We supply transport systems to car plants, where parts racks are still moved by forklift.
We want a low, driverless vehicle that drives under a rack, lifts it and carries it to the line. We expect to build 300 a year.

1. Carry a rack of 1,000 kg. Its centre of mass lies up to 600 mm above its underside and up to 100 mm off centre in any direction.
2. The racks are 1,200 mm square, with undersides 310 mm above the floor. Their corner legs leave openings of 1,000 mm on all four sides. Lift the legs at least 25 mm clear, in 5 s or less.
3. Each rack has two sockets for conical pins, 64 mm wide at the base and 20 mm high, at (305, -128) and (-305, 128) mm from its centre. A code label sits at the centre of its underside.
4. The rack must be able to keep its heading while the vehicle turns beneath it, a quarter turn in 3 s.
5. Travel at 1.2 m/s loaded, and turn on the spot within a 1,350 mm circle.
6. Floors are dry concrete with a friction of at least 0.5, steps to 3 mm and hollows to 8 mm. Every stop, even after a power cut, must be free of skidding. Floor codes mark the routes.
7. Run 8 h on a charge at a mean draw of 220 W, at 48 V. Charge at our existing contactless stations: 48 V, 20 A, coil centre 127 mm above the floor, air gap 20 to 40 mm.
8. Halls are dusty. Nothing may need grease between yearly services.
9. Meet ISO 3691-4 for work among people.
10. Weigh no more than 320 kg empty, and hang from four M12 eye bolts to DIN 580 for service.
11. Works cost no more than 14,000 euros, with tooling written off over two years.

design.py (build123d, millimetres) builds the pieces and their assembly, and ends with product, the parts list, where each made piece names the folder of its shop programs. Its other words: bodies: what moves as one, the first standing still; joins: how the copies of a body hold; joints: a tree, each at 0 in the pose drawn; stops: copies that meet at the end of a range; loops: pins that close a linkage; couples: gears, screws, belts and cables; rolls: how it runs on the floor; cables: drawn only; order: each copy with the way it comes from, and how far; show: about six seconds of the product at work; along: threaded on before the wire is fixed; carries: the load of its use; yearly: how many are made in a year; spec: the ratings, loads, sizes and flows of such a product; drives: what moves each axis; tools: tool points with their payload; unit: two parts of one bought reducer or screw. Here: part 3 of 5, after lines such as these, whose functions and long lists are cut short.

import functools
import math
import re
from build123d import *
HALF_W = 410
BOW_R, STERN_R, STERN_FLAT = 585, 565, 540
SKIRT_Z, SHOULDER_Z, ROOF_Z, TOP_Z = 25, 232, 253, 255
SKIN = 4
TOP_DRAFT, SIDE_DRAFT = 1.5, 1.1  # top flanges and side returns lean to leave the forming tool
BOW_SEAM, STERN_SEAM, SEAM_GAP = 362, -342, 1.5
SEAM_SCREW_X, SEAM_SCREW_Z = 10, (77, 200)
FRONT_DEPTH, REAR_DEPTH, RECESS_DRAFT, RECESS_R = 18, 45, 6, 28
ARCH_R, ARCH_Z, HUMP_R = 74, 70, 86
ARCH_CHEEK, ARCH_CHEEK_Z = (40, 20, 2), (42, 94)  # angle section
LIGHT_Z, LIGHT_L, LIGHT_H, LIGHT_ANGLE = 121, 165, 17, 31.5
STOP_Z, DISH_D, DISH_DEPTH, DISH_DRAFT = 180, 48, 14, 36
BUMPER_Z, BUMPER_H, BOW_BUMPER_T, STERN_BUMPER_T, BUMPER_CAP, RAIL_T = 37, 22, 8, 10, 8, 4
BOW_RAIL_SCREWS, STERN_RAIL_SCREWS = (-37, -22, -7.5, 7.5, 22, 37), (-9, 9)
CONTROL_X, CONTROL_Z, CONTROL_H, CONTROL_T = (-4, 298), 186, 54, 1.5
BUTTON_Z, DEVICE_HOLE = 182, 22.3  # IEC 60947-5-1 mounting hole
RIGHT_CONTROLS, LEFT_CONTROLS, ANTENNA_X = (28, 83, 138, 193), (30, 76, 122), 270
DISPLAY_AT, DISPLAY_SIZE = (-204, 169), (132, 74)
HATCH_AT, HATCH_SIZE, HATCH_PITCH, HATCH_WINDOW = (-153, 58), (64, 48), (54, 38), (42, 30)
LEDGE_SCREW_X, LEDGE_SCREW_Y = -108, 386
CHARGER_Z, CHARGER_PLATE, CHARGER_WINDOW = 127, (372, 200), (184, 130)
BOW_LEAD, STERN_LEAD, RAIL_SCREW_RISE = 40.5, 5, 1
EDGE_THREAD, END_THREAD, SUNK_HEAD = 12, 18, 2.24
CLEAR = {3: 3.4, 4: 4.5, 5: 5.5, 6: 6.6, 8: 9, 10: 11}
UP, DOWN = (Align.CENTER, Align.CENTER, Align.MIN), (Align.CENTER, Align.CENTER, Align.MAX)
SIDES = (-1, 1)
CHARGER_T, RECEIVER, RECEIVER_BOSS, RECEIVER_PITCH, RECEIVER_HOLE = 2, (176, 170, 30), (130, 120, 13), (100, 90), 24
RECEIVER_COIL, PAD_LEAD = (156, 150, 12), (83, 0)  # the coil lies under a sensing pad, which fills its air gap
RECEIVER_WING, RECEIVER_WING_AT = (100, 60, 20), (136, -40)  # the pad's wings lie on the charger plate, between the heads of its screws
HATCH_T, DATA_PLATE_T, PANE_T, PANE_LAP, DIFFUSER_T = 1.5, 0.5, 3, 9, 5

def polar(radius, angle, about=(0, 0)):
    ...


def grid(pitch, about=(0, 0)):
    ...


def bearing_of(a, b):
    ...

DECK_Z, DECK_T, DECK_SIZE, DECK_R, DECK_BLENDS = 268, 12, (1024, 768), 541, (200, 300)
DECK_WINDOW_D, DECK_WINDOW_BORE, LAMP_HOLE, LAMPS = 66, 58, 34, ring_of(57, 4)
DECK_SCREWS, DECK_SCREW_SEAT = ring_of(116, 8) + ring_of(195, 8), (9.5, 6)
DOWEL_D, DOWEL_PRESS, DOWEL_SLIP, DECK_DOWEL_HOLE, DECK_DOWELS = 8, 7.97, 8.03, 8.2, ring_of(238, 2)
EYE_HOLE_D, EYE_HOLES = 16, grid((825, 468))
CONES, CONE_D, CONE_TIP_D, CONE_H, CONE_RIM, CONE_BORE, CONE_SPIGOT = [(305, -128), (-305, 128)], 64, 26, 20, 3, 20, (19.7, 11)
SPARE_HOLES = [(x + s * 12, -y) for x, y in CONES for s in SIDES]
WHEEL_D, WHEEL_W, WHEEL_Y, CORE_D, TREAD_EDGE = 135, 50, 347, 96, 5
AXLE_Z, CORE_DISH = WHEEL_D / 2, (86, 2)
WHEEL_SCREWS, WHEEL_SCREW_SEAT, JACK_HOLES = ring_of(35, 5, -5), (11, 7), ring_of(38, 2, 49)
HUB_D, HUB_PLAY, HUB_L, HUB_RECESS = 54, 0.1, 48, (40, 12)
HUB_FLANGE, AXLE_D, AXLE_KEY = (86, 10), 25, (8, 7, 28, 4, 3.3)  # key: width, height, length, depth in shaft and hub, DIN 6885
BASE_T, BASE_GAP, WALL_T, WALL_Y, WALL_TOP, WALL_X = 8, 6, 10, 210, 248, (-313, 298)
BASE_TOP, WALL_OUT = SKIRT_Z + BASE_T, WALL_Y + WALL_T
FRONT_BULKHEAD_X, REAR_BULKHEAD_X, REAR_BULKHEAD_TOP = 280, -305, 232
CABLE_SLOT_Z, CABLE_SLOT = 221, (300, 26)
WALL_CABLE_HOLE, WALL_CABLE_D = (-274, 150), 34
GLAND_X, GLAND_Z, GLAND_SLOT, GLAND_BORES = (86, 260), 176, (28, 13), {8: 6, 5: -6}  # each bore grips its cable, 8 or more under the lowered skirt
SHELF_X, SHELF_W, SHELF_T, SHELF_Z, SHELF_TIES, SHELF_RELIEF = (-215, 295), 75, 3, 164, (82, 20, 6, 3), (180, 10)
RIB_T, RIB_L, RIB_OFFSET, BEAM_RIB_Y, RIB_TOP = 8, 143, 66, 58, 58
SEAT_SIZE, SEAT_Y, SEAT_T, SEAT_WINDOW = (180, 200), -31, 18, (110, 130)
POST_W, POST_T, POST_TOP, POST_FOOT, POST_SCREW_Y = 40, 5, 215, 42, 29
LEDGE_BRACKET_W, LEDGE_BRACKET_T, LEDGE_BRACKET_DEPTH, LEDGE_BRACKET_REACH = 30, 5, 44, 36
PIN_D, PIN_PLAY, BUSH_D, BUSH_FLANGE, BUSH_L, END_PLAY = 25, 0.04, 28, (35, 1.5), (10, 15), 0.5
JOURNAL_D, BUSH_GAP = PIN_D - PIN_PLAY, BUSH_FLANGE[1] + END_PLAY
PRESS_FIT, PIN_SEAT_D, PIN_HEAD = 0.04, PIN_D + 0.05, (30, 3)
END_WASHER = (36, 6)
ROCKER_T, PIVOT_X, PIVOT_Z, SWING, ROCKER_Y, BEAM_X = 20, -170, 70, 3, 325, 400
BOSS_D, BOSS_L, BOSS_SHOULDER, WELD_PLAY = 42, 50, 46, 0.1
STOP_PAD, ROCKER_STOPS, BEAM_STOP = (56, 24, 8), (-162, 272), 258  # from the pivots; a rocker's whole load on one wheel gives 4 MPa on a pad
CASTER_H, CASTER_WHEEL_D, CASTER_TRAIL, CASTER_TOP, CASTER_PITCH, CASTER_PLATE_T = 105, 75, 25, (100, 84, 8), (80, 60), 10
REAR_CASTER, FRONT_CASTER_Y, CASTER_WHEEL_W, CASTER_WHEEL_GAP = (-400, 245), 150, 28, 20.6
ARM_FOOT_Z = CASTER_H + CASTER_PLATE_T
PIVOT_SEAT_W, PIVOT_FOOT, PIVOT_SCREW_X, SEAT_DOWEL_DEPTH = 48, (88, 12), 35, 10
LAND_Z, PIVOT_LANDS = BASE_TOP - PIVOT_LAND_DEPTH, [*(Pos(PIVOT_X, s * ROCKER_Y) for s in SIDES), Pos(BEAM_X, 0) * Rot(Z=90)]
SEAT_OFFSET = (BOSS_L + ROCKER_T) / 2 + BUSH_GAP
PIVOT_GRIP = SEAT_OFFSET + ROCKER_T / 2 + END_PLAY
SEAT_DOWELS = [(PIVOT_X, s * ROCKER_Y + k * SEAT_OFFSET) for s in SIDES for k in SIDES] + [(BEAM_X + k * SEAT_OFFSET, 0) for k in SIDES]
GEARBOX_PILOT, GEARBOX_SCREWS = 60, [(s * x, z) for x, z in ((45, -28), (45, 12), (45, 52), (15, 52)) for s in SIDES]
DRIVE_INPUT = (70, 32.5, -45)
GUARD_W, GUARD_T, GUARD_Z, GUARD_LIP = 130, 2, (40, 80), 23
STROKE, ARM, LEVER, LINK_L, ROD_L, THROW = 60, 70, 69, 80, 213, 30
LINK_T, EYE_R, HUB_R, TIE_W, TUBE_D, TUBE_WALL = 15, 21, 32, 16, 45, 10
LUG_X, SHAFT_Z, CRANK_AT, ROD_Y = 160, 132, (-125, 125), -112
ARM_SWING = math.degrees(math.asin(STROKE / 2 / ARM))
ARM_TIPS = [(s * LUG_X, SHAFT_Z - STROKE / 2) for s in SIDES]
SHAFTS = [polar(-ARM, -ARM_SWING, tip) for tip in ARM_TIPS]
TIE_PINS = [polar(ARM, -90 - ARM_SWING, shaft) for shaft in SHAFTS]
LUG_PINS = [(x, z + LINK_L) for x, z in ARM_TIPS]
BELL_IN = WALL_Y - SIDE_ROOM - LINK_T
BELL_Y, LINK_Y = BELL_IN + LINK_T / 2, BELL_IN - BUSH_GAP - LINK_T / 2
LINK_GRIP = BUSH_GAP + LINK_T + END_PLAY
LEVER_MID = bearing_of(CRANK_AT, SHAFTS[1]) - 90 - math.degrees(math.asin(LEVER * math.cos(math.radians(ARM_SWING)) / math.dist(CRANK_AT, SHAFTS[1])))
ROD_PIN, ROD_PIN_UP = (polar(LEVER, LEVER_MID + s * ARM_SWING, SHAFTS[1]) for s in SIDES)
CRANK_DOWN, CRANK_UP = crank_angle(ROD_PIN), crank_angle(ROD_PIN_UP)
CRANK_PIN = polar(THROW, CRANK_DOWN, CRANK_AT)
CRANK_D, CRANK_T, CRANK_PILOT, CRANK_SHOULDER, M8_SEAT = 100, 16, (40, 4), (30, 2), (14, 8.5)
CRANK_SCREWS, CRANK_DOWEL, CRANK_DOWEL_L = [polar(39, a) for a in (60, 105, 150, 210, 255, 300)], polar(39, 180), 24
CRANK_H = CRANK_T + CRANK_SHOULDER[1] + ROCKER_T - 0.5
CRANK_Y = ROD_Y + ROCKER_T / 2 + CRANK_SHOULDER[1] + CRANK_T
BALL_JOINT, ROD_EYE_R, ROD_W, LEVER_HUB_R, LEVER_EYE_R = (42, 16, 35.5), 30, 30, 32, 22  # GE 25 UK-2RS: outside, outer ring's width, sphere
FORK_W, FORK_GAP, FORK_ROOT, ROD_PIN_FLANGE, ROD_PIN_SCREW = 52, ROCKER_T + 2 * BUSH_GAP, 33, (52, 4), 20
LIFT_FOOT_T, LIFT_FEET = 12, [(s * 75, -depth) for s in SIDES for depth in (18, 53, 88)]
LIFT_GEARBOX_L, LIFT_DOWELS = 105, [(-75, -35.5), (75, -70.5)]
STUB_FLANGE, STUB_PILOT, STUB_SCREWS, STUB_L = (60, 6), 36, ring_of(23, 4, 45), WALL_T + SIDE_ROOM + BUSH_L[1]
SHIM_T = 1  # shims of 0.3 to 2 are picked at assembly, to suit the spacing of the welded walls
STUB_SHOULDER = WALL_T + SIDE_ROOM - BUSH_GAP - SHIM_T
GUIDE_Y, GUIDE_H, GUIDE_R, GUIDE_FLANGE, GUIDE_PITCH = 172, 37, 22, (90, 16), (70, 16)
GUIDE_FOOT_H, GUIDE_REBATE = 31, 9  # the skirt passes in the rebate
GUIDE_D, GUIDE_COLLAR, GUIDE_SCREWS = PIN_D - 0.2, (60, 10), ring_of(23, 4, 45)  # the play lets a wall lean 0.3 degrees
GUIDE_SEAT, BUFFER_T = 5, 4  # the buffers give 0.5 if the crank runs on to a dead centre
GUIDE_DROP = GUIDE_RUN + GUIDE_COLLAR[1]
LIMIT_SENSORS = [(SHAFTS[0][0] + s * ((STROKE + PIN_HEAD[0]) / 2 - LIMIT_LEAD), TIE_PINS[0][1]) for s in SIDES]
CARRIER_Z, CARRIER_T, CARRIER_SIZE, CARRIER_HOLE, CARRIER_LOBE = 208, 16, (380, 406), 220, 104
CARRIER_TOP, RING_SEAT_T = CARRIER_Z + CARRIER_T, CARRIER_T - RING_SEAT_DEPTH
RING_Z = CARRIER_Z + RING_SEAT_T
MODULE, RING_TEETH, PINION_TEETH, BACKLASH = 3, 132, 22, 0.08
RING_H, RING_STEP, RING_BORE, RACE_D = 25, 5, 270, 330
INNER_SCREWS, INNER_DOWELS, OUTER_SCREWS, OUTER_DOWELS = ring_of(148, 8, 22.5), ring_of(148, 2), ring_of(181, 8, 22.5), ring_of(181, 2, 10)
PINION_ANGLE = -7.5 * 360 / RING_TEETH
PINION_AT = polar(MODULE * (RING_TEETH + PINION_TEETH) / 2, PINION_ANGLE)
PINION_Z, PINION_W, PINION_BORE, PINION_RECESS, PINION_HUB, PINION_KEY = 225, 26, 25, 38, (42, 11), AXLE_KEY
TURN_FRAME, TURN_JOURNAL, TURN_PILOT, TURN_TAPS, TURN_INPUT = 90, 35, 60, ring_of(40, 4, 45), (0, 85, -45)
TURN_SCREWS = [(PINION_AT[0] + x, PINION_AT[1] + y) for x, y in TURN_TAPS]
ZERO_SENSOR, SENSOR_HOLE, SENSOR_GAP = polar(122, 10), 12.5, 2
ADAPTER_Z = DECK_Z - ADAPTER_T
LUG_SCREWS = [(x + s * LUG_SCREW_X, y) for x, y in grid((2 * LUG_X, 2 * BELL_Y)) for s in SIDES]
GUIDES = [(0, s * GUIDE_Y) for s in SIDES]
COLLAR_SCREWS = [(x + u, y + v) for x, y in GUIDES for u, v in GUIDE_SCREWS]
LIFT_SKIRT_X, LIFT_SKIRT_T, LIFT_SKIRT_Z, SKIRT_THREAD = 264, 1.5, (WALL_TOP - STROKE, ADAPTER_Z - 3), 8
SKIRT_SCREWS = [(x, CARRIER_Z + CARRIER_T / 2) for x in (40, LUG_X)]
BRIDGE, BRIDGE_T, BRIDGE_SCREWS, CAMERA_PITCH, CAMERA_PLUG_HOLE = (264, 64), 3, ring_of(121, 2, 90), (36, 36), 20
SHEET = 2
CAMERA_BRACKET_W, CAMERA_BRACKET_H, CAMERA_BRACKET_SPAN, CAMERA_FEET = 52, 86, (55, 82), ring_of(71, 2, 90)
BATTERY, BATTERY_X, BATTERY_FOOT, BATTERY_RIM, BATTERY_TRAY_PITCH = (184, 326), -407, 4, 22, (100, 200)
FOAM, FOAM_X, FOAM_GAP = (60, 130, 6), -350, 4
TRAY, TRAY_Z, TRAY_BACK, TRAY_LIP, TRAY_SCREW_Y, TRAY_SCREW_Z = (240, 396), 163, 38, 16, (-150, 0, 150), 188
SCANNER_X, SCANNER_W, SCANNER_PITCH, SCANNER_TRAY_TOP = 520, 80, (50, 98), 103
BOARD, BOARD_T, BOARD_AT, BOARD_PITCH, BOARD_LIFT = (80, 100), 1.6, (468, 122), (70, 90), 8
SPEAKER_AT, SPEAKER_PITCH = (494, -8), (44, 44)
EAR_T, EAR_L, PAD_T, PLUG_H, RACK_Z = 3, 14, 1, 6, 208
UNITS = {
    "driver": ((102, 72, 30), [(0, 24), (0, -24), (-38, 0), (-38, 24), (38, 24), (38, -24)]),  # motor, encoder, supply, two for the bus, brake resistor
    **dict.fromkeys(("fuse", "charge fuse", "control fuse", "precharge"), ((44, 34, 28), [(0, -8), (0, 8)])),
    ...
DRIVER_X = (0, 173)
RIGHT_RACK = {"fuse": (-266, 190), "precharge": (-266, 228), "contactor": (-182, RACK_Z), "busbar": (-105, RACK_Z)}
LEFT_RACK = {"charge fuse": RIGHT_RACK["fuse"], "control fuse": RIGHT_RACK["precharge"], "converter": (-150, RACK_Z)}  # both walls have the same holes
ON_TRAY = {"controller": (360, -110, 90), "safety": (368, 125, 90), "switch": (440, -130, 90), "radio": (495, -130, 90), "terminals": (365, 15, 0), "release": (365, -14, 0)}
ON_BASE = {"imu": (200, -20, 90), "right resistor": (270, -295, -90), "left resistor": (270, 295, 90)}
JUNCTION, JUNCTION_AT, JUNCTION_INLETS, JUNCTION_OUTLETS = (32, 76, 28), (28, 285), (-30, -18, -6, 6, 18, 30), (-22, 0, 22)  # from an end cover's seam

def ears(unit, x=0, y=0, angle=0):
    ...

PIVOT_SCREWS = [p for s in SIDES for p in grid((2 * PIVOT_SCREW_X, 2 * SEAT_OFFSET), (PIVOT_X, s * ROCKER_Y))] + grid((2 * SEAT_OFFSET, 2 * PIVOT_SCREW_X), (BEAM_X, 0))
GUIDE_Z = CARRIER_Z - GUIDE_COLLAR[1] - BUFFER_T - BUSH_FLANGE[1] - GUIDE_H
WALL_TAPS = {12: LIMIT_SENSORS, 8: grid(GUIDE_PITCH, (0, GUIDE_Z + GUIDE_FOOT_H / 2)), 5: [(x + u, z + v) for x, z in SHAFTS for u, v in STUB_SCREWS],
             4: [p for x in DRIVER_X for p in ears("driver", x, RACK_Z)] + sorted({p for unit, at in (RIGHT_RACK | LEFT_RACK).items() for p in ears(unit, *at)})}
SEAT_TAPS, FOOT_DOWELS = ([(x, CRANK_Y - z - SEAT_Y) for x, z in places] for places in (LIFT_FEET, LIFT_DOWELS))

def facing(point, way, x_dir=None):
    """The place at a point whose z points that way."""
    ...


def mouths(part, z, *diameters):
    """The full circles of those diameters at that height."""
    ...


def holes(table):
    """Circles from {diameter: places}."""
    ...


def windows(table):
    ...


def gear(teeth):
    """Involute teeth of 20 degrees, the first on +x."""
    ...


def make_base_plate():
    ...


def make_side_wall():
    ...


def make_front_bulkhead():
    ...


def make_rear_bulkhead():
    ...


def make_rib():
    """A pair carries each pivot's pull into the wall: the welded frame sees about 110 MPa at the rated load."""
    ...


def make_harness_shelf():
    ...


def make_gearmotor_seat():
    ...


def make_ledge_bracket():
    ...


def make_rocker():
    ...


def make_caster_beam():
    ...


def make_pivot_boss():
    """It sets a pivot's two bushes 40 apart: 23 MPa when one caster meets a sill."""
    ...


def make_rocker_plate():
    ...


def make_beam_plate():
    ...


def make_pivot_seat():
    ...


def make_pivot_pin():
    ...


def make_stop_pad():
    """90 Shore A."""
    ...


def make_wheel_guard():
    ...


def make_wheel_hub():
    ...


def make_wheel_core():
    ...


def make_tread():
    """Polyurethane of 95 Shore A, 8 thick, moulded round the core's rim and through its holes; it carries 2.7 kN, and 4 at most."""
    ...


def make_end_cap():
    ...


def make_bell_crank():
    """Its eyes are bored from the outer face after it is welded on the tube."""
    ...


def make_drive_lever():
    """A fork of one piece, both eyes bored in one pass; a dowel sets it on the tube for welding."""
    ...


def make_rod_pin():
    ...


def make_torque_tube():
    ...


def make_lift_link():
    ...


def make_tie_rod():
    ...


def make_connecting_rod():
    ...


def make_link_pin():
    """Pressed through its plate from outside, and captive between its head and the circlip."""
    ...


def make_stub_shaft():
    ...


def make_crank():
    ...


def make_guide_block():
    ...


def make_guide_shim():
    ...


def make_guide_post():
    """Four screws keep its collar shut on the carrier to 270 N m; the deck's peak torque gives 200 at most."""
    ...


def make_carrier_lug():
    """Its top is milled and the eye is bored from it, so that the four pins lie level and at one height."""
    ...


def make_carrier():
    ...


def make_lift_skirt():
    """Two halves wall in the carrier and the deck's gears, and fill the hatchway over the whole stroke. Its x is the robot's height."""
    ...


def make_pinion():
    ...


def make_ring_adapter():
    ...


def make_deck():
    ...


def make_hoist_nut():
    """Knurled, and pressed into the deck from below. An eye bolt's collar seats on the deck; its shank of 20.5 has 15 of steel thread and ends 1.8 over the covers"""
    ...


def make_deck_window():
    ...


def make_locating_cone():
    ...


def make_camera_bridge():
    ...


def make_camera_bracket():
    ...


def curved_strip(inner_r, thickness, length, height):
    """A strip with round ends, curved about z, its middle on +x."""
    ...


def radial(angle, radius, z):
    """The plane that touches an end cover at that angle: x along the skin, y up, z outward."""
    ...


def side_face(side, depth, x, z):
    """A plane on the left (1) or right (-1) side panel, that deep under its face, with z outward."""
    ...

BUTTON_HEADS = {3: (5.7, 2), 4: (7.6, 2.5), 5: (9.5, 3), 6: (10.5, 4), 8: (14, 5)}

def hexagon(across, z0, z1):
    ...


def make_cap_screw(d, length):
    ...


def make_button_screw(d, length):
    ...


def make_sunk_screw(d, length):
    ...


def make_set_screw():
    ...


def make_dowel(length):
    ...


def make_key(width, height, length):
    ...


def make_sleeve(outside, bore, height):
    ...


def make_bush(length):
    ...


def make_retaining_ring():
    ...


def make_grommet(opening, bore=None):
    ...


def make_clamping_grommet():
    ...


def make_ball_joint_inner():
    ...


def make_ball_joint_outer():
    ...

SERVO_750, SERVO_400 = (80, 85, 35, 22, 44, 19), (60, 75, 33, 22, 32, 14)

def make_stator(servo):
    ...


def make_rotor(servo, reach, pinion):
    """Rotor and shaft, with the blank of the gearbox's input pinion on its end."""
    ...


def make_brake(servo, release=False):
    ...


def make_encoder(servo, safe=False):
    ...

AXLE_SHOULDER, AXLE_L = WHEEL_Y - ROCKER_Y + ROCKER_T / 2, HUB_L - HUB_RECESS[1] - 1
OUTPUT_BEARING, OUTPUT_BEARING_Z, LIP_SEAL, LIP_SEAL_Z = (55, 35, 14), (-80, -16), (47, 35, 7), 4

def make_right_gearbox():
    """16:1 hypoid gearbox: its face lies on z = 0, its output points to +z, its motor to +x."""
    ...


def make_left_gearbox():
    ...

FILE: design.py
def keyed_shaft(steps, key, key_z):
    """A gearbox's output from (diameter, from, to) steps; the last has the keyseat and an M8 in its end."""
    with BuildPart() as part:
        for d, z0, z1 in steps:
            with Locations((0, 0, z0)):
                Cylinder(d / 2, z1 - z0, align=UP)
        with Locations((d / 2 - key[3], 0, key_z)):
            add(make_key(*key[:3]), mode=Mode.SUBTRACT)
        with Locations((0, 0, z1)):
            Cylinder(4, END_THREAD, align=DOWN, mode=Mode.SUBTRACT)
    return part.part


def make_drive_output():
    return keyed_shaft([(34.96, -80, AXLE_SHOULDER), (39, -65.9, -16.1), (76, -31, -19), (AXLE_D, AXLE_SHOULDER, AXLE_SHOULDER + AXLE_L)], AXLE_KEY, AXLE_SHOULDER + AXLE_L / 2)


def make_lift_gearbox():
    """400:1 cycloidal reducer on a foot: the face of its output flange lies on z = 0."""
    sole = BASE_TOP + SEAT_T - CRANK_AT[1]
    with BuildPart() as part:
        with Locations((0, 0, -3)):
            Cylinder(65, LIFT_GEARBOX_L - 15, align=DOWN)
            chamfer(part.edges().filter_by(GeomType.CIRCLE), 3)
            Box(84, 84, LIFT_GEARBOX_L - 3, align=DOWN)
        with Locations((0, sole, LIFT_FEET[1][1])):
            Box(172, LIFT_FOOT_T, 96, align=(Align.CENTER, Align.MIN, Align.CENTER))
            Box(104, 44, 70, align=(Align.CENTER, Align.MIN, Align.CENTER))
        with BuildSketch(Plane.XZ):
            add(holes({CLEAR[10]: LIFT_FEET}))
            add(dowel_holes(LIFT_DOWELS))
        extrude(amount=-sole, mode=Mode.SUBTRACT)
        Hole(14)
        Cylinder(CRANK_D / 2 + 0.05, 60.5, align=DOWN, mode=Mode.SUBTRACT)
        with Locations((0, 0, -32)):
            Cylinder(57.1, 30.2, mode=Mode.SUBTRACT)
    return part.part


def make_lift_output():
    with BuildPart() as part:
        Cylinder(CRANK_D / 2, 60, align=DOWN)
        with Locations((0, 0, -32)):
            Cylinder(57, 30)
        with Locations((0, 0, -38.5)):
            Cylinder(13.2, 25, align=DOWN, mode=Mode.SUBTRACT)
        Cylinder(CRANK_PILOT[0] / 2 + 0.015, CRANK_PILOT[1] + 1, align=DOWN, mode=Mode.SUBTRACT)
        extrude(holes({8: CRANK_SCREWS}), -16, mode=Mode.SUBTRACT)
        with BuildSketch():
            with Locations(CRANK_DOWEL):
                SlotCenterToCenter(2, DOWEL_SLIP)
        extrude(amount=-10, mode=Mode.SUBTRACT)
    return part.part


def make_turn_gearbox():
    """70:1 right-angle reducer: its face lies on z = 0, its motor points to +y."""
    with BuildPart() as part:
        with BuildSketch():
            RectangleRounded(TURN_FRAME, TURN_FRAME, 8)
        extrude(amount=-82)
        Cylinder(TURN_PILOT / 2 - 0.02, 4, align=UP)
        with Locations(facing(TURN_INPUT, (0, -1, 0))):
            Cylinder(31, 46, align=UP)
            Box(62, 62, 12, align=UP)
            Cylinder(10, 72, align=UP, mode=Mode.SUBTRACT)
        for d, z0, z1 in ((66, -35.2, -22.8), (TURN_JOURNAL + 0.06, -76, 10)):
            with Locations((0, 0, z0)):
                Cylinder(d / 2, z1 - z0, align=UP, mode=Mode.SUBTRACT)
        extrude(holes({6: TURN_TAPS}), -14, mode=Mode.SUBTRACT)
    return part.part


PINION_SEAT = (PINION_Z - CARRIER_Z - PINION_HUB[1], PINION_Z - CARRIER_Z + PINION_W - END_WASHER[1] - 0.5)


def make_turn_output():
    return keyed_shaft([(TURN_JOURNAL, -75, PINION_SEAT[0]), (64, -35, -23), (PINION_BORE, *PINION_SEAT)], PINION_KEY, sum(PINION_SEAT) / 2)


def dowel_holes(places):
    """A round hole, and a slot that points at it."""
    with BuildSketch(mode=Mode.PRIVATE) as sketch:
        add(holes({DOWEL_SLIP: places[:1]}))
        with Locations(places[1]):
            SlotCenterToCenter(2, DOWEL_SLIP, bearing_of(*places))
    return sketch.sketch


def make_slewing_inner():
    with BuildPart() as part:
        add(make_sleeve(RACE_D - 1, RING_BORE, RING_H))
        with Locations((0, 0, (RING_H + RING_STEP) / 2)):
            Torus(RACE_D / 2, 6)
        with Locations([(x, y, RING_H) for x, y in INNER_SCREWS]):
            CounterBoreHole(CLEAR[8] / 2, M8_SEAT[0] / 2, M8_SEAT[1])
        extrude(dowel_holes(INNER_DOWELS), RING_H, mode=Mode.SUBTRACT)
    return part.part


def make_slewing_gear():
    with BuildPart() as part:
        with BuildSketch():
            add(gear(RING_TEETH))
            add(holes({RACE_D + 1: [(0, 0)], 8: OUTER_SCREWS}), mode=Mode.SUBTRACT)
            add(dowel_holes(OUTER_DOWELS), mode=Mode.SUBTRACT)
        extrude(amount=RING_H)
        with Locations((0, 0, (RING_H - RING_STEP) / 2)):
            Torus(RACE_D / 2, 6.1, mode=Mode.SUBTRACT)
    return part.part


def make_slewing_seal():
    return make_sleeve(RACE_D + 1, RACE_D - 10, 2)


def make_caster_top():
    with BuildPart() as part:
        with BuildSketch(Plane.XY.offset(CASTER_H)):
            RectangleRounded(*CASTER_TOP[:2], 8)
            add(holes({8: grid(CASTER_PITCH)}), mode=Mode.SUBTRACT)
        extrude(amount=-CASTER_TOP[2])
        with Locations((0, 0, 86)):
            Cylinder(22, 14, align=UP)
            Cylinder(30, 6, align=UP)
    return part.part


def make_caster_fork():
    axle = (-CASTER_TRAIL, CASTER_WHEEL_D / 2)
    with BuildPart() as part:
        with Locations((0, 0, 80)):
            Cylinder(37, 16, align=UP)
        with Locations((0, 0, 85.9)):
            Cylinder(22.1, 12, align=UP, mode=Mode.SUBTRACT)
            Cylinder(30.1, 6.2, align=UP, mode=Mode.SUBTRACT)
        with BuildSketch(Plane.XZ):
            Polygon(polar(17, 170, axle), polar(17, -42, axle), (33, 80), (-33, 80), align=None)
            add(holes({34: [axle]}))
            add(holes({15.1: [axle]}), mode=Mode.SUBTRACT)
        extrude(amount=10, both=True)
    return part.part


def make_caster_wheels():
    with BuildPart() as part:
        with Locations([(0, 0, s * (CASTER_WHEEL_GAP + CASTER_WHEEL_W) / 2) for s in SIDES]):
            Cylinder(CASTER_WHEEL_D / 2, CASTER_WHEEL_W)
        fillet(part.edges().filter_by(GeomType.CIRCLE), 4)
        with Locations([(0, 0, s * (CASTER_WHEEL_GAP / 2 + CASTER_WHEEL_W)) for s in SIDES]):
            Cylinder(26, 8, mode=Mode.SUBTRACT)
        Cylinder(7.5, 2 * CASTER_WHEEL_W + 20)
    return part.part


# Electrical units, bought

def boxed_unit(unit, fins=0):
    """A case with two screw ears, and keyed sockets on its lid"""
    (length, width, height), sockets = UNITS[unit]
    with BuildPart() as part:
        with BuildSketch():
            RectangleRounded(length, width, 3)
        extrude(amount=height)
        chamfer(part.faces().sort_by(Axis.Z)[-1].edges(), 1)
        with BuildSketch():
            RectangleRounded(length + 2 * EAR_L, width, 3)
            add(holes({CLEAR[4]: ears(unit)}), mode=Mode.SUBTRACT)
        extrude(amount=EAR_T)
        if fins:
            with Locations((0, 0, height)):
                with GridLocations(6, 1, fins, 1):
                    Box(3, 0.36 * width, 6, mode=Mode.SUBTRACT)
        with Locations([(x, y, height) for x, y in sockets]):
            Box(12, 12, 2 * PLUG_H)
    return part.part


def make_junction_box():
    """It gathers an end cover's leads; the harness plugs into the keyed sockets on its -x side"""
    with BuildPart() as part:
        with BuildSketch():
            RectangleRounded(*JUNCTION[:2], 3)
        extrude(amount=-JUNCTION[2])
        with Locations([(-JUNCTION[0] / 2, y, -JUNCTION[2] / 2) for y in JUNCTION_OUTLETS]):
            Box(2 * PLUG_H, 12, 12)
    return part.part


BATTERY_TOP = REAR_BULKHEAD_TOP - FOAM_GAP - BASE_TOP - SHEET
BATTERY_SOCKETS = [(x, s * (BATTERY[1] / 2 + 8), BATTERY_TOP - 22) for s, x in ((-1, 5), (-1, 35), (-1, 65), (1, 5), (1, 35), (1, 65))]


def make_battery():
    with BuildPart() as part:
        with BuildSketch(Plane.XY.offset(BATTERY_FOOT)):
            RectangleRounded(*BATTERY, 6)
        extrude(amount=BATTERY_TOP - BATTERY_FOOT)
        extrude(holes({30: grid((140, 280))}), BATTERY_FOOT)
        with BuildSketch(Plane.YZ.offset(-20)):
            with Locations((0, BATTERY_TOP)):
                RectangleRounded(140, 32, 10)
                RectangleRounded(124, 20, 5, mode=Mode.SUBTRACT)
        extrude(amount=20)
        with Locations(BATTERY_SOCKETS[:3]):
            Box(20, 10, 20, align=(Align.CENTER, Align.MIN, Align.CENTER))
        with Locations(BATTERY_SOCKETS[3:]):
            Box(20, 10, 20, align=(Align.CENTER, Align.MAX, Align.CENTER))
    return part.part


def make_charging_receiver():
    with BuildPart() as part:
        Box(*RECEIVER_BOSS, align=UP)
        with BuildSketch(Plane.XY.offset(RECEIVER_BOSS[2])):
            RectangleRounded(*RECEIVER_COIL[:2], 3)
        extrude(amount=RECEIVER_COIL[2])
        Cylinder(9, 4, align=DOWN)
        extrude(holes({5: grid(RECEIVER_PITCH)}), 12, mode=Mode.SUBTRACT)
    return part.part


def make_receiver_bumper():
    """A skinned foam hood, 18 thick over the coil: it trips after 3, and gives 9 more. Its wings cover the stern on both sides."""
    with BuildPart() as part:
        with BuildSketch():
            RectangleRounded(*RECEIVER[:2], 3)
        extrude(amount=RECEIVER[2])
        fillet(part.faces().sort_by(Axis.Z)[-1].edges(), 1.5)
        with BuildSketch():
            RectangleRounded(*RECEIVER_COIL[:2], 3)
        extrude(amount=RECEIVER_COIL[2], mode=Mode.SUBTRACT)
        with Locations([(s * RECEIVER_WING_AT[0], RECEIVER_WING_AT[1], -RECEIVER_BOSS[2]) for s in SIDES]):
            Box(*RECEIVER_WING, align=UP)
    return part.part


SCANNER_SOCKET = (-SCANNER_W / 2 - 6, 0, 16)


def make_scanner():
    with BuildPart() as part:
        with BuildSketch():
            RectangleRounded(SCANNER_W, SCANNER_W, 10)
        extrude(amount=34)
        with BuildSketch():
            RectangleRounded(SCANNER_PITCH[0] + 14, SCANNER_PITCH[1] + 12, 4)
            add(holes({CLEAR[4]: grid(SCANNER_PITCH)}), mode=Mode.SUBTRACT)
        extrude(amount=EAR_T)
        with BuildSketch(Plane.XZ):
            Polygon((0, 34), (29, 34), (36, 64), (36, 72), (32, 76), (0, 76), align=None)
        revolve()
        with Locations(facing(SCANNER_SOCKET, (1, 0, 0))):
            Cylinder(7, 8, align=UP)
    return part.part


def make_camera(lamps=False):
    """A code camera that looks along +z, with its socket on its back"""
    with BuildPart() as part:
        with BuildSketch():
            RectangleRounded(50, 50, 5)
        extrude(amount=26)
        Cylinder(18, 38, align=UP)
        Cylinder(7, 6, align=DOWN)
        if lamps:
            with Locations((0, 0, 26)):
                Cylinder(76, 5, align=UP)
                with Locations(LAMPS):
                    Cylinder(12, 10, align=UP)
        with Locations((0, 0, 38)):
            Cone(9, 15, 4, align=DOWN, mode=Mode.SUBTRACT)
        extrude(holes({4: grid(CAMERA_PITCH)}), 10, mode=Mode.SUBTRACT)
    return part.part


SENSOR_L = 45


def make_proximity_sensor():
    with BuildPart() as part:
        Cylinder(6, SENSOR_L - 3, align=UP)
        Cylinder(4, SENSOR_L, align=UP)
    return part.part


def make_speaker():
    with BuildPart() as part:
        with BuildSketch():
            RectangleRounded(54, 54, 5)
            add(holes({CLEAR[4]: grid(SPEAKER_PITCH)}), mode=Mode.SUBTRACT)
        extrude(amount=EAR_T)
        Cylinder(25, 22, align=UP)
        with Locations((0, 0, 22)):
            Cone(6, 18, 7, align=DOWN, mode=Mode.SUBTRACT)
    return part.part


DEVICE_DEPTH = 24


def panel_device(*profile):
    """A 22 mm panel device from its outline in front of the panel, as (radius, height)."""
    with BuildPart(mode=Mode.PRIVATE) as part:
        with BuildSketch(Plane.XZ):
            Polygon((0, -DEVICE_DEPTH), (9, -DEVICE_DEPTH), (9, -16), (11, -16), (11, 0), *profile, (0, profile[-1][1]), align=None)
        revolve()
    return part.part


def make_button_bezel():
    return panel_device((14.5, 0), (14.5, 10), (13, 12), (11.5, 12), (11.5, 6))


@functools.cache
def make_button_cap():
    with BuildPart() as part:
        with Locations((0, 0, 6)):
            Cylinder(11.4, 13, align=UP)
        fillet(part.edges().sort_by(Axis.Z)[-1], 2)
    return part.part


def make_key_switch():
    with BuildPart() as part:
        add(panel_device((14.5, 0), (14.5, 10), (13, 12), (9, 12), (9, 15)))
        with BuildSketch(Plane.YZ):
            with Locations((0, 21)):
                RectangleRounded(20, 16, 5)
                Circle(2, mode=Mode.SUBTRACT)
        extrude(amount=1.2, both=True)
    return part.part


def make_selector():
    with BuildPart() as part:
        add(panel_device((14.5, 0), (14.5, 10), (13, 12), (11, 12), (11, 14)))
        with BuildSketch(Plane.XY.offset(14)):
            SlotOverall(21, 7, rotation=90)
        extrude(amount=8)
    return part.part


def make_service_socket():
    return panel_device((16, 0), (16, 3), (12, 3), (12, 7), (14, 7), (14, 17), (12, 19), (4, 19), (4, 22))


def make_stop_button():
    return panel_device((15, 0), (15, 8), (11, 10), (11, 15), (20, 16), (20, 23), (17, 26), (9, 28))


def make_antenna():
    with BuildPart() as part:
        add(panel_device((38, 0), (38, 7), (27, 11), (24, 34)))
        fillet(mouths(part.part, 34, 48), 13)
        fillet(mouths(part.part, 11, 54) + mouths(part.part, 7, 76), 4)
        with Locations([(s * 32, 0, 6) for s in SIDES]):
            Cylinder(2.5, 8, align=UP, mode=Mode.SUBTRACT)
            Cylinder(2, 2, align=UP)  # the heads of the dome's own screws
            add(hexagon(1.5, 0.8, 2), mode=Mode.SUBTRACT)
    return part.part


LIGHT_BAR = (6, 182, 27)


def make_light_bar(radius):
    return curved_strip(radius - SKIN - LIGHT_BAR[0], *LIGHT_BAR)


def make_bumper(radius, span, thickness):
    """A safety edge with a moulded cap on each end."""
    cap = math.degrees(BUMPER_CAP / radius)
    with BuildPart() as part:
        with BuildSketch(Plane.XZ.rotated((0, 0, -span / 2))) as section:
            with Locations((radius + RAIL_T, -1)):
                Rectangle(thickness, BUMPER_H - 2, align=(Align.MIN, Align.CENTER))
            fillet(section.vertices().group_by(Axis.X)[-1], 5)
            with Locations((radius + RAIL_T, RAIL_SCREW_RISE)):
                Rectangle(3, 6, mode=Mode.SUBTRACT)
        revolve(revolution_arc=span)
        with BuildSketch(*[Plane.XZ.rotated((0, 0, a)) for a in (-span / 2, span / 2 - cap)]) as end:
            with Locations((radius + RAIL_T, -0.5)):
                Rectangle(thickness + 1, BUMPER_H + 1, align=(Align.MIN, Align.CENTER))
            fillet(end.vertices().group_by(Axis.X)[-1], 3)
        revolve(revolution_arc=cap)
    return part.part


# Places

X, Y, Z = (1, 0, 0), (0, 1, 0), (0, 0, 1)

BACK, RIGHT, BELOW = (-1, 0, 0), (0, -1, 0), (0, 0, -1)
HOME = Location()


def upright(y, thickness=0, at=(0, 0), angle=0):
    """Stands a flat piece along the robot, with its middle plane at y."""
    return Pos(at[0], y + thickness / 2, at[1]) * Rot(X=90) * Rot(Z=angle)


def athwart(x, thickness, side=1, y=0):
    """Stands a flat piece across the robot, with its middle plane at x."""
    return facing((x - side * thickness / 2, side * y, 0), (side, 0, 0), (0, side, 0))


def lying(at, y, way):
    """On an axis along y through the point (x, z)."""
    return facing((at[0], y, at[1]), (0, way, 0))


def over(places, z, on=HOME):
    return [on * Pos(x, y, z) for x, y in places]


def under(places, z, on=HOME):
    return [place * Rot(X=180) for place in over(places, z, on)]


def both_faces(place, half):
    return [place * Pos(Z=half), place * Rot(X=180) * Pos(Z=half)]


def on_wall(side, x, z, lift=0):
    return side_face(side, HALF_W - WALL_OUT - lift, x, z).location


def on_panel(side, x, z=BUTTON_Z):
    return side_face(side, FRONT_DEPTH - CONTROL_T, x, z).location


GEARBOXES = [lying((0, AXLE_Z), s * (ROCKER_Y - ROCKER_T / 2), s) for s in SIDES]
GUARDS = [side_face(s, HALF_W - ROCKER_Y - ROCKER_T / 2, 0, AXLE_Z).location for s in SIDES]
DRIVE_MOTORS = [facing((DRIVE_INPUT[0], s * (ROCKER_Y - ROCKER_T / 2 + DRIVE_INPUT[2]), AXLE_Z + DRIVE_INPUT[1]), BACK, (0, s, 0)) for s in SIDES]
WHEELS = [lying((0, AXLE_Z), s * WHEEL_Y, s) for s in SIDES]
PIVOTS = [lying((PIVOT_X, PIVOT_Z), s * ROCKER_Y, -1) for s in SIDES] + [facing((BEAM_X, 0, PIVOT_Z), X)]
CASTERS = [Pos(x, s * y) for x, y in (REAR_CASTER, (BEAM_X, FRONT_CASTER_Y)) for s in SIDES]
CASTER_TOPS = CASTERS[:2] + [place * Rot(Z=90) for place in CASTERS[2:]]
CASTER_AXLES = [place * lying((-CASTER_TRAIL, CASTER_WHEEL_D / 2), 0, 1) for place in CASTERS]
LIFT_GEARBOX, CRANK = upright(CRANK_Y, 0, CRANK_AT), upright(CRANK_Y, 0, CRANK_AT, CRANK_DOWN)
LIFT_MOTOR = LIFT_GEARBOX * Pos(Z=-LIFT_GEARBOX_L)
FORK = upright(ROD_Y, FORK_W, SHAFTS[1], LEVER_MID - ARM_SWING)
ROD_END = FORK * Pos(X=LEVER) * Rot(X=180)
SKIRT_TAPS = [lying((k * x, z), s * CARRIER_SIZE[1] / 2, s) for s in SIDES for k in SIDES for x, z in SKIRT_SCREWS]
LINK_PINS = [lying(at, s * BELL_IN, -s) for pins in (ARM_TIPS, TIE_PINS, LUG_PINS) for at in pins for s in SIDES]
STUBS = [lying(at, s * WALL_OUT, s) for at in SHAFTS for s in SIDES]
GUIDE_BLOCKS = [Pos(0, s * GUIDE_Y, GUIDE_Z) * Rot(Z=90 - 90 * s) for s in SIDES]
TURN_GEARBOX = Pos(*PINION_AT, CARRIER_Z)
TURN_OUTPUT, TURN_MOTOR = TURN_GEARBOX * Rot(Z=PINION_ANGLE), TURN_GEARBOX * facing(TURN_INPUT, RIGHT, BELOW)
END_CAPS = [*(place * Pos(Z=HUB_L - HUB_RECESS[1]) for place in WHEELS), CRANK * Pos(THROW, 0, CRANK_H + 0.5), *under(GUIDES, CARRIER_Z - GUIDE_DROP),
            Pos(*PINION_AT, PINION_Z + PINION_W - END_WASHER[1]), *under(CONES, DECK_Z)]
CAMERAS = [facing((0, 0, BASE_TOP + CAMERA_BRACKET_H), BELOW), Pos(Z=RING_Z + BRIDGE_T)]
SENSORS = [*(lying(at, BELL_IN + LINK_T + PIN_HEAD[1] + SENSOR_GAP, 1) for at in LIMIT_SENSORS), facing((*ZERO_SENSOR, ADAPTER_Z - 8 - SENSOR_GAP), BELOW)]
DRIVERS = [on_wall(s, x, RACK_Z, PAD_T) for s in SIDES for x in DRIVER_X]
UNIT_AT = {**{unit: on_wall(s, *at) for s, rack in zip(SIDES, (RIGHT_RACK, LEFT_RACK)) for unit, at in rack.items()},
           **{unit: Pos(x, y, z) * Rot(Z=angle) for z, units in ((BASE_TOP, ON_BASE), (TRAY_Z + SHEET, ON_TRAY)) for unit, (x, y, angle) in units.items()}}
BOARD_PLACE, BATTERY_PLACE, SCANNER = Pos(*BOARD_AT, TRAY_Z + SHEET + BOARD_LIFT), Pos(BATTERY_X, 0, BASE_TOP + SHEET), Pos(SCANNER_X, 0, BASE_TOP)
SPEAKER = Pos(*SPEAKER_AT, TRAY_Z + SHEET)
JUNCTIONS = [Rot(Z=turn) * Pos(nose, 0, ROOF_Z - SKIN) * Rot(Y=TOP_DRAFT) * Pos(seam + JUNCTION_AT[0] - nose, JUNCTION_AT[1])
             for turn, nose, seam in ((0, BOW_R, BOW_SEAM), (180, STERN_FLAT, -STERN_SEAM))]
ARCH_CHEEKS = [facing((k * ARCH_R, s * (HALF_W - SKIN), sum(ARCH_CHEEK_Z) / 2), (0, 0, s * k), (0, -s, 0)) for s in SIDES for k in SIDES]
CHARGER = radial(180, STERN_FLAT, CHARGER_Z).location
RECEIVER_PAD = CHARGER * Pos(Z=CHARGER_T + RECEIVER_BOSS[2])
HATCH, DISPLAY = side_face(-1, 0, *HATCH_AT).location, side_face(1, REAR_DEPTH + SKIN + PANE_T, *DISPLAY_AT).location
BUTTONS = [*(on_panel(-1, x) for x in RIGHT_CONTROLS[1:]), on_panel(1, LEFT_CONTROLS[1])]
SELECTOR, KEY_SWITCH, SERVICE_SOCKET = on_panel(-1, RIGHT_CONTROLS[0]), on_panel(1, LEFT_CONTROLS[2]), on_panel(1, LEFT_CONTROLS[0])
ANTENNAS = [on_panel(s, ANTENNA_X, CONTROL_Z) for s in SIDES]
STOP_BUTTONS = [radial(turn + LIGHT_ANGLE, radius - DISH_DEPTH, STOP_Z).location for turn, radius in ((0, BOW_R), (180, STERN_R))]
DEVICE_NUTS = ([place * Rot(X=180) * Pos(Z=SKIN + CONTROL_T) for place in (*BUTTONS[:3], SELECTOR, ANTENNAS[0], BUTTONS[3], KEY_SWITCH, SERVICE_SOCKET, ANTENNAS[1])]
               + [place * Rot(X=180) * Pos(Z=SKIN) for place in STOP_BUTTONS])
CORNERS = [turn + s * LIGHT_ANGLE for turn in (0, 180) for s in SIDES]
RAIL_SCREWS = [radial(a, r - SKIN, BUMPER_Z + RAIL_SCREW_RISE).location * Rot(X=180) for r, angles in
               ((BOW_R, BOW_RAIL_SCREWS), (STERN_R, [c + a for c in CORNERS[2:] for a in STERN_RAIL_SCREWS])) for a in angles]
BUMPER_LEADS = [radial(a, r, BUMPER_Z + RAIL_SCREW_RISE).location for a, r in ((BOW_LEAD, BOW_R), *((c + STERN_LEAD, STERN_R) for c in CORNERS[2:]))]
RETURN_RISE = (POST_W / 2 - SEAM_SCREW_X + BUTTON_HEADS[5][0] / 2) * math.tan(math.radians(SIDE_DRAFT))
SEAM_SCREWS = [lying((x, z), s * (HALF_W + rise), s) for k, rise in ((-1, 0), (1, RETURN_RISE))
               for s in SIDES for x in (STERN_SEAM - k * SEAM_SCREW_X, BOW_SEAM + k * SEAM_SCREW_X) for z in SEAM_SCREW_Z]
LEDGE_WASHER = (25, 5.3, 3)
DISPLAY_T = 14


def make_display():
    with BuildPart() as part:
        Box(DISPLAY_SIZE[0] + 10, DISPLAY_SIZE[1] + 10, DISPLAY_T - PLUG_H, align=DOWN)
        with Locations((0, 25)):
            Box(16, 12, DISPLAY_T, align=DOWN)
    return part.part


def make_thermal_pad():
    with BuildPart() as part:
        with BuildSketch():
            Rectangle(UNITS["driver"][0][0] + 2 * EAR_L, UNITS["driver"][0][1])
            add(holes({CLEAR[4]: ears("driver")}), mode=Mode.SUBTRACT)
        extrude(amount=PAD_T)
    return part.part


def at_each(places, piece):
    return [place * piece for place in places]


if __name__ == "__main__":
    assembly = Compound(children=[
        Pos(Z=SKIRT_Z) * make_base_plate(),  # Base plate-1
        *at_each([upright(s * (WALL_Y + WALL_T / 2), WALL_T) for s in SIDES], make_side_wall()),  # Side wall
        athwart(FRONT_BULKHEAD_X + WALL_T / 2, WALL_T) * make_front_bulkhead(),  # Front bulkhead-1
        athwart(REAR_BULKHEAD_X + WALL_T / 2, WALL_T) * make_rear_bulkhead(),  # Rear bulkhead-1
        *at_each([athwart(PIVOT_X + k * RIB_OFFSET, RIB_T, s, WALL_OUT) for s in SIDES for k in SIDES], make_rib()),  # Rib
        *at_each([upright(k * BEAM_RIB_Y, RIB_T, (FRONT_BULKHEAD_X + WALL_T, 0)) for k in SIDES], make_rib()),  # Rib
        Pos(CRANK_AT[0], SEAT_Y, BASE_TOP) * make_gearmotor_seat(),  # Gearmotor seat-1
        *at_each([Pos(sum(SHELF_X) / 2, s * (WALL_OUT + SHELF_W / 2), SHELF_Z) * Rot(Z=90 - 90 * s) for s in SIDES], make_harness_shelf()),  # Harness shelf
        *at_each([side_face(s, LEDGE_BRACKET_DEPTH, LEDGE_SCREW_X, BASE_TOP).location for s in SIDES], make_ledge_bracket()),  # Ledge bracket
        *at_each([Pos(PIVOT_X + far, s * ROCKER_Y, BASE_TOP) for s in SIDES for far in ROCKER_STOPS], make_stop_pad()),  # Stop pad
        *at_each([Pos(BEAM_X, k * BEAM_STOP, BASE_TOP) * Rot(Z=90) for k in SIDES], make_stop_pad()),  # Stop pad
        *at_each(over(SEAT_DOWELS, SKIRT_Z), make_dowel(16)),  # Seat dowel
        *at_each(over(FOOT_DOWELS, BASE_TOP, Pos(CRANK_AT[0], SEAT_Y)), make_dowel(28)),  # Foot dowel

        *at_each([upright(s * ROCKER_Y, ROCKER_T) for s in SIDES], make_rocker()),  # Rocker
        *at_each([CASTERS[0] * Pos(Z=ARM_FOOT_Z) * Rot(X=180), CASTERS[1] * Pos(Z=CASTER_H)], make_rocker_plate()),  # Rocker plate
        athwart(BEAM_X, ROCKER_T) * make_caster_beam(),  # Caster beam-1
        *at_each([place * Pos(Z=CASTER_H) for place in CASTER_TOPS[2:]], make_beam_plate()),  # Beam plate
        *at_each(PIVOTS, make_pivot_boss()),  # Pivot boss
        *at_each([place * Pos(Z=s * SEAT_OFFSET - ROCKER_T / 2) for place in PIVOTS for s in (1, -1)], make_pivot_seat()),  # Pivot seat
        *at_each(over(PIVOT_SCREWS, LAND_Z + PIVOT_FOOT[1]), make_cap_screw(8, 20)),  # Seat screw
        *at_each(PIVOTS, make_pivot_pin()),  # Pivot pin
        *at_each([p for place in PIVOTS for p in both_faces(place, BOSS_L / 2)] + both_faces(lying(ROD_PIN, ROD_Y, -1), ROCKER_T / 2), make_bush(BUSH_L[0])),  # Pivot bush
        *at_each([p for place in PIVOTS for p in both_faces(place, PIVOT_GRIP)], make_retaining_ring()),  # Pivot circlip
        *at_each(CASTER_TOPS, make_caster_top()),  # Caster top
        *at_each(CASTERS, make_caster_fork()),  # Caster fork
        *at_each(CASTER_AXLES, make_caster_wheels()),  # Caster wheels
        *at_each([p for place in CASTER_TOPS for p in over(grid(CASTER_PITCH), ARM_FOOT_Z, place)], make_cap_screw(8, 20)),  # Caster screw

        GEARBOXES[0] * make_right_gearbox(),  # Right gearbox-1
        GEARBOXES[1] * make_left_gearbox(),  # Left gearbox-1
        *at_each(GEARBOXES, make_drive_output()),  # Drive output
        *at_each([place * Pos(Z=z) for place in GEARBOXES for z in OUTPUT_BEARING_Z], make_sleeve(*OUTPUT_BEARING)),  # Taper roller bearing
        *at_each([place * Pos(Z=LIP_SEAL_Z) for place in GEARBOXES], make_sleeve(*LIP_SEAL)),  # Lip seal
        *at_each(DRIVE_MOTORS, make_stator(SERVO_750)),  # Drive stator
        *at_each(DRIVE_MOTORS, make_rotor(SERVO_750, 60, 25.8)),  # Drive rotor
        *at_each(DRIVE_MOTORS, make_brake(SERVO_750, release=True)),  # Drive brake
        *at_each(DRIVE_MOTORS, make_encoder(SERVO_750, safe=True)),  # Drive encoder
        *at_each(GUARDS, make_wheel_guard()),  # Wheel guard
        *at_each([p for place in GUARDS for p in over(GEARBOX_SCREWS[:4], 0, place) + over(GEARBOX_SCREWS[4:], GUARD_T, place)], make_cap_screw(8, 35)),  # Gearbox screw
        *at_each([place * Pos(AXLE_D / 2 - AXLE_KEY[3], 0, AXLE_L / 2) for place in WHEELS], make_key(*AXLE_KEY[:3])),  # Wheel key
        *at_each(WHEELS, make_wheel_hub()),  # Wheel hub
        *at_each(WHEELS, make_wheel_core()),  # Wheel core
        *at_each(WHEELS, make_tread()),  # Tread
        *at_each([p for place in WHEELS for p in over(WHEEL_SCREWS, WHEEL_W - WHEEL_SCREW_SEAT[1], place)], make_cap_screw(6, 40)),  # Wheel screw
        *at_each(END_CAPS, make_end_cap()),  # End cap
        *at_each([place * Pos(Z=END_WASHER[1]) for place in END_CAPS], make_sunk_screw(8, 20)),  # End screw

        LIFT_GEARBOX * make_lift_gearbox(),  # Lift gearbox-1
        CRANK * make_lift_output(),  # Lift output-1
        LIFT_MOTOR * make_stator(SERVO_750),  # Lift stator-1
        LIFT_MOTOR * make_rotor(SERVO_750, 66, 26),  # Lift rotor-1
        LIFT_MOTOR * make_brake(SERVO_750),  # Lift brake-1
        LIFT_MOTOR * make_encoder(SERVO_750),  # Lift encoder-1
        *at_each(over(SEAT_TAPS, BASE_TOP + SEAT_T + LIFT_FOOT_T, Pos(CRANK_AT[0], SEAT_Y)), make_cap_screw(10, 25)),  # Foot screw
        CRANK * make_crank(),  # Crank-1
        *at_each(over(CRANK_SCREWS, CRANK_T - M8_SEAT[1], CRANK), make_cap_screw(8, 20)),  # Crank screw
        CRANK * Pos(*CRANK_DOWEL, CRANK_T - CRANK_DOWEL_L) * make_dowel(CRANK_DOWEL_L),  # Crank dowel-1
        lying(CRANK_PIN, ROD_Y, -1) * make_ball_joint_inner(),  # Spherical bearing inner-1
        lying(CRANK_PIN, ROD_Y, -1) * make_ball_joint_outer(),  # Spherical bearing outer-1
        upright(ROD_Y, ROCKER_T, CRANK_PIN, bearing_of(CRANK_PIN, ROD_PIN)) * make_connecting_rod(),  # Connecting rod-1
        *at_each([lying(at, 0, 1) * Rot(Z=ARM_SWING) for at in SHAFTS], make_torque_tube()),  # Torque tube
        *at_each([upright(s * BELL_Y, LINK_T, at, -ARM_SWING) for at in SHAFTS for s in SIDES], make_bell_crank()),  # Bell crank
        FORK * make_drive_lever(),  # Drive lever-1
        FORK * facing((-LEVER_HUB_R, 0, FORK_W / 2), X) * make_dowel(16),  # Lever dowel-1
        ROD_END * make_rod_pin(),  # Rod pin-1
        ROD_END * Pos(-ROD_PIN_SCREW, 0, ROD_PIN_FLANGE[1]) * make_cap_screw(5, 16),  # Rod pin screw-1
        *at_each([lying(at, s * (BELL_IN + LINK_T), s) for at in SHAFTS for s in SIDES], make_bush(BUSH_L[1])),  # Shaft bush
        *at_each(STUBS, make_stub_shaft()),  # Stub shaft
        *at_each([place * Pos(Z=-STUB_SHOULDER - SHIM_T) for place in STUBS], make_sleeve(BUSH_FLANGE[0], PIN_D + 0.1, SHIM_T)),  # Shaft shim
        *at_each([p for place in STUBS for p in over(STUB_SCREWS, STUB_FLANGE[1], place)], make_sunk_screw(5, 16)),  # Stub screw
        *at_each([upright(s * LINK_Y, LINK_T, at, 90) for at in ARM_TIPS for s in SIDES], make_lift_link()),  # Lift link
        *at_each([upright(s * LINK_Y, LINK_T, TIE_PINS[0]) for s in SIDES], make_tie_rod()),  # Tie rod
        *at_each(LINK_PINS, make_link_pin()),  # Link pin
        *at_each([place * Pos(Z=BUSH_GAP) * Rot(X=180) for place in LINK_PINS], make_bush(BUSH_L[1])),  # Link bush
        *at_each([place * Pos(Z=LINK_GRIP) for place in LINK_PINS], make_retaining_ring()),  # Link circlip
        *at_each([upright(s * BELL_Y, LINK_T, at) for at in LUG_PINS for s in SIDES], make_carrier_lug()),  # Carrier lug
        *at_each(over(LUG_SCREWS, CARRIER_TOP), make_cap_screw(6, 25)),  # Lug screw
        *at_each(GUIDE_BLOCKS, make_guide_block()),  # Guide block
        *at_each([lying((0, GUIDE_Z + GUIDE_FOOT_H / 2), s * WALL_Y, -s) for s in SIDES], make_guide_shim()),  # Guide shim
        *at_each([p for place in GUIDE_BLOCKS for p in both_faces(place * Pos(Z=GUIDE_H / 2), GUIDE_H / 2)], make_bush(BUSH_L[1])),  # Guide bush
        *at_each([lying(at, s * (WALL_Y - SHIM_T - GUIDE_FLANGE[1]), -s) for s in SIDES for at in WALL_TAPS[8]], make_cap_screw(8, 25)),  # Guide screw
        *at_each(over(GUIDES, CARRIER_Z - GUIDE_DROP), make_guide_post()),  # Guide post
        *at_each(under(GUIDES, CARRIER_Z - GUIDE_COLLAR[1]) + over(GUIDES, CARRIER_Z - GUIDE_DROP), make_sleeve(END_WASHER[0], PIN_D + 1, BUFFER_T)),  # Buffer
        *at_each(over(COLLAR_SCREWS, RING_Z), make_sunk_screw(6, 25)),  # Guide post screw
        Pos(Z=CARRIER_Z) * make_carrier(),  # Carrier-1
        *at_each([facing((s * (LIFT_SKIRT_X + LIFT_SKIRT_T), 0, 0), (-s, 0, 0), Z) for s in SIDES], make_lift_skirt()),  # Lift skirt
        *at_each([place * Pos(Z=LIFT_SKIRT_T) for place in SKIRT_TAPS], make_button_screw(4, 8)),  # Skirt screw

        TURN_GEARBOX * make_turn_gearbox(),  # Turn gearbox-1
        TURN_OUTPUT * make_turn_output(),  # Turn output-1
        TURN_MOTOR * make_stator(SERVO_400),  # Turn stator-1
        TURN_MOTOR * make_rotor(SERVO_400, 67, 18),  # Turn rotor-1
        TURN_MOTOR * make_brake(SERVO_400),  # Turn brake-1
        TURN_MOTOR * make_encoder(SERVO_400),  # Turn encoder-1
        *at_each(over(TURN_SCREWS, CARRIER_TOP), make_sunk_screw(6, 25)),  # Turn screw
        TURN_OUTPUT * Pos(PINION_BORE / 2 - PINION_KEY[3], 0, sum(PINION_SEAT) / 2) * make_key(*PINION_KEY[:3]),  # Pinion key-1
        TURN_OUTPUT * Pos(Z=PINION_Z - CARRIER_Z) * make_pinion(),  # Pinion-1
        Pos(Z=RING_Z) * make_slewing_inner(),  # Slewing inner ring-1
        Pos(Z=RING_Z + RING_STEP) * make_slewing_gear(),  # Slewing gear ring-1
        Pos(Z=RING_Z + RING_H - 0.25) * make_slewing_seal(),  # Slewing seal-1
        *at_each(over(INNER_SCREWS, RING_Z + RING_H - M8_SEAT[1]), make_cap_screw(8, 30)),  # Slewing screw
        *at_each(over(INNER_DOWELS, RING_Z - 12), make_dowel(24)),  # Carrier dowel
        Pos(Z=ADAPTER_Z) * make_ring_adapter(),  # Ring adapter-1
        facing((*ZERO_SENSOR, ADAPTER_Z), BELOW) * make_cap_screw(8, 12),  # Zero flag screw-1
        *at_each(over(OUTER_SCREWS, DECK_Z - M8_SEAT[1]), make_cap_screw(8, 20)),  # Adapter screw
        *at_each(over(OUTER_DOWELS, ADAPTER_Z - 10) + over(DECK_DOWELS, ADAPTER_Z), make_dowel(24)),  # Adapter dowel
        Pos(Z=DECK_Z) * make_deck(),  # Deck-1
        *at_each(over(DECK_SCREWS, DECK_Z + DECK_T - DECK_SCREW_SEAT[1]), make_cap_screw(5, 16)),  # Deck screw
        *at_each(over(SPARE_HOLES, DECK_Z + DECK_T), make_set_screw()),  # Blanking screw
        *at_each(over(EYE_HOLES, DECK_Z), make_hoist_nut()),  # Hoist nut
        Pos(Z=DECK_Z + DECK_T - PANE_T) * make_deck_window(),  # Deck window-1
        *at_each(over(CONES, DECK_Z + DECK_T), make_locating_cone()),  # Locating cone

        Pos(Z=BASE_TOP + CAMERA_BRACKET_H) * make_camera_bracket(),  # Camera bracket-1
        Pos(Z=RING_Z) * make_camera_bridge(),  # Camera bridge-1
        CAMERAS[0] * make_camera(),  # Floor camera-1
        CAMERAS[1] * make_camera(lamps=True),  # Rack camera-1
        *at_each(under(grid(CAMERA_PITCH), -SHEET, CAMERAS[0]) + under(grid(CAMERA_PITCH), -BRIDGE_T, CAMERAS[1]), make_button_screw(4, 10)),  # Camera screw
        *at_each(over(CAMERA_FEET, BASE_TOP + SHEET) + over(BRIDGE_SCREWS, RING_Z + BRIDGE_T), make_button_screw(5, 10)),  # Camera mount screw
        *at_each([lying(WALL_CABLE_HOLE, s * (WALL_Y + WALL_T / 2), s) for s in SIDES], make_grommet(Circle(WALL_CABLE_D / 2))),  # Grommet
        *at_each([lying((x, GLAND_Z), s * (WALL_Y + WALL_T / 2), s) for s in SIDES for x in GLAND_X], make_clamping_grommet()),  # Clamping grommet
        facing((FRONT_BULKHEAD_X + WALL_T / 2, 0, CABLE_SLOT_Z), X) * make_grommet(windows([((0, 0), CABLE_SLOT)])),  # Slot grommet-1
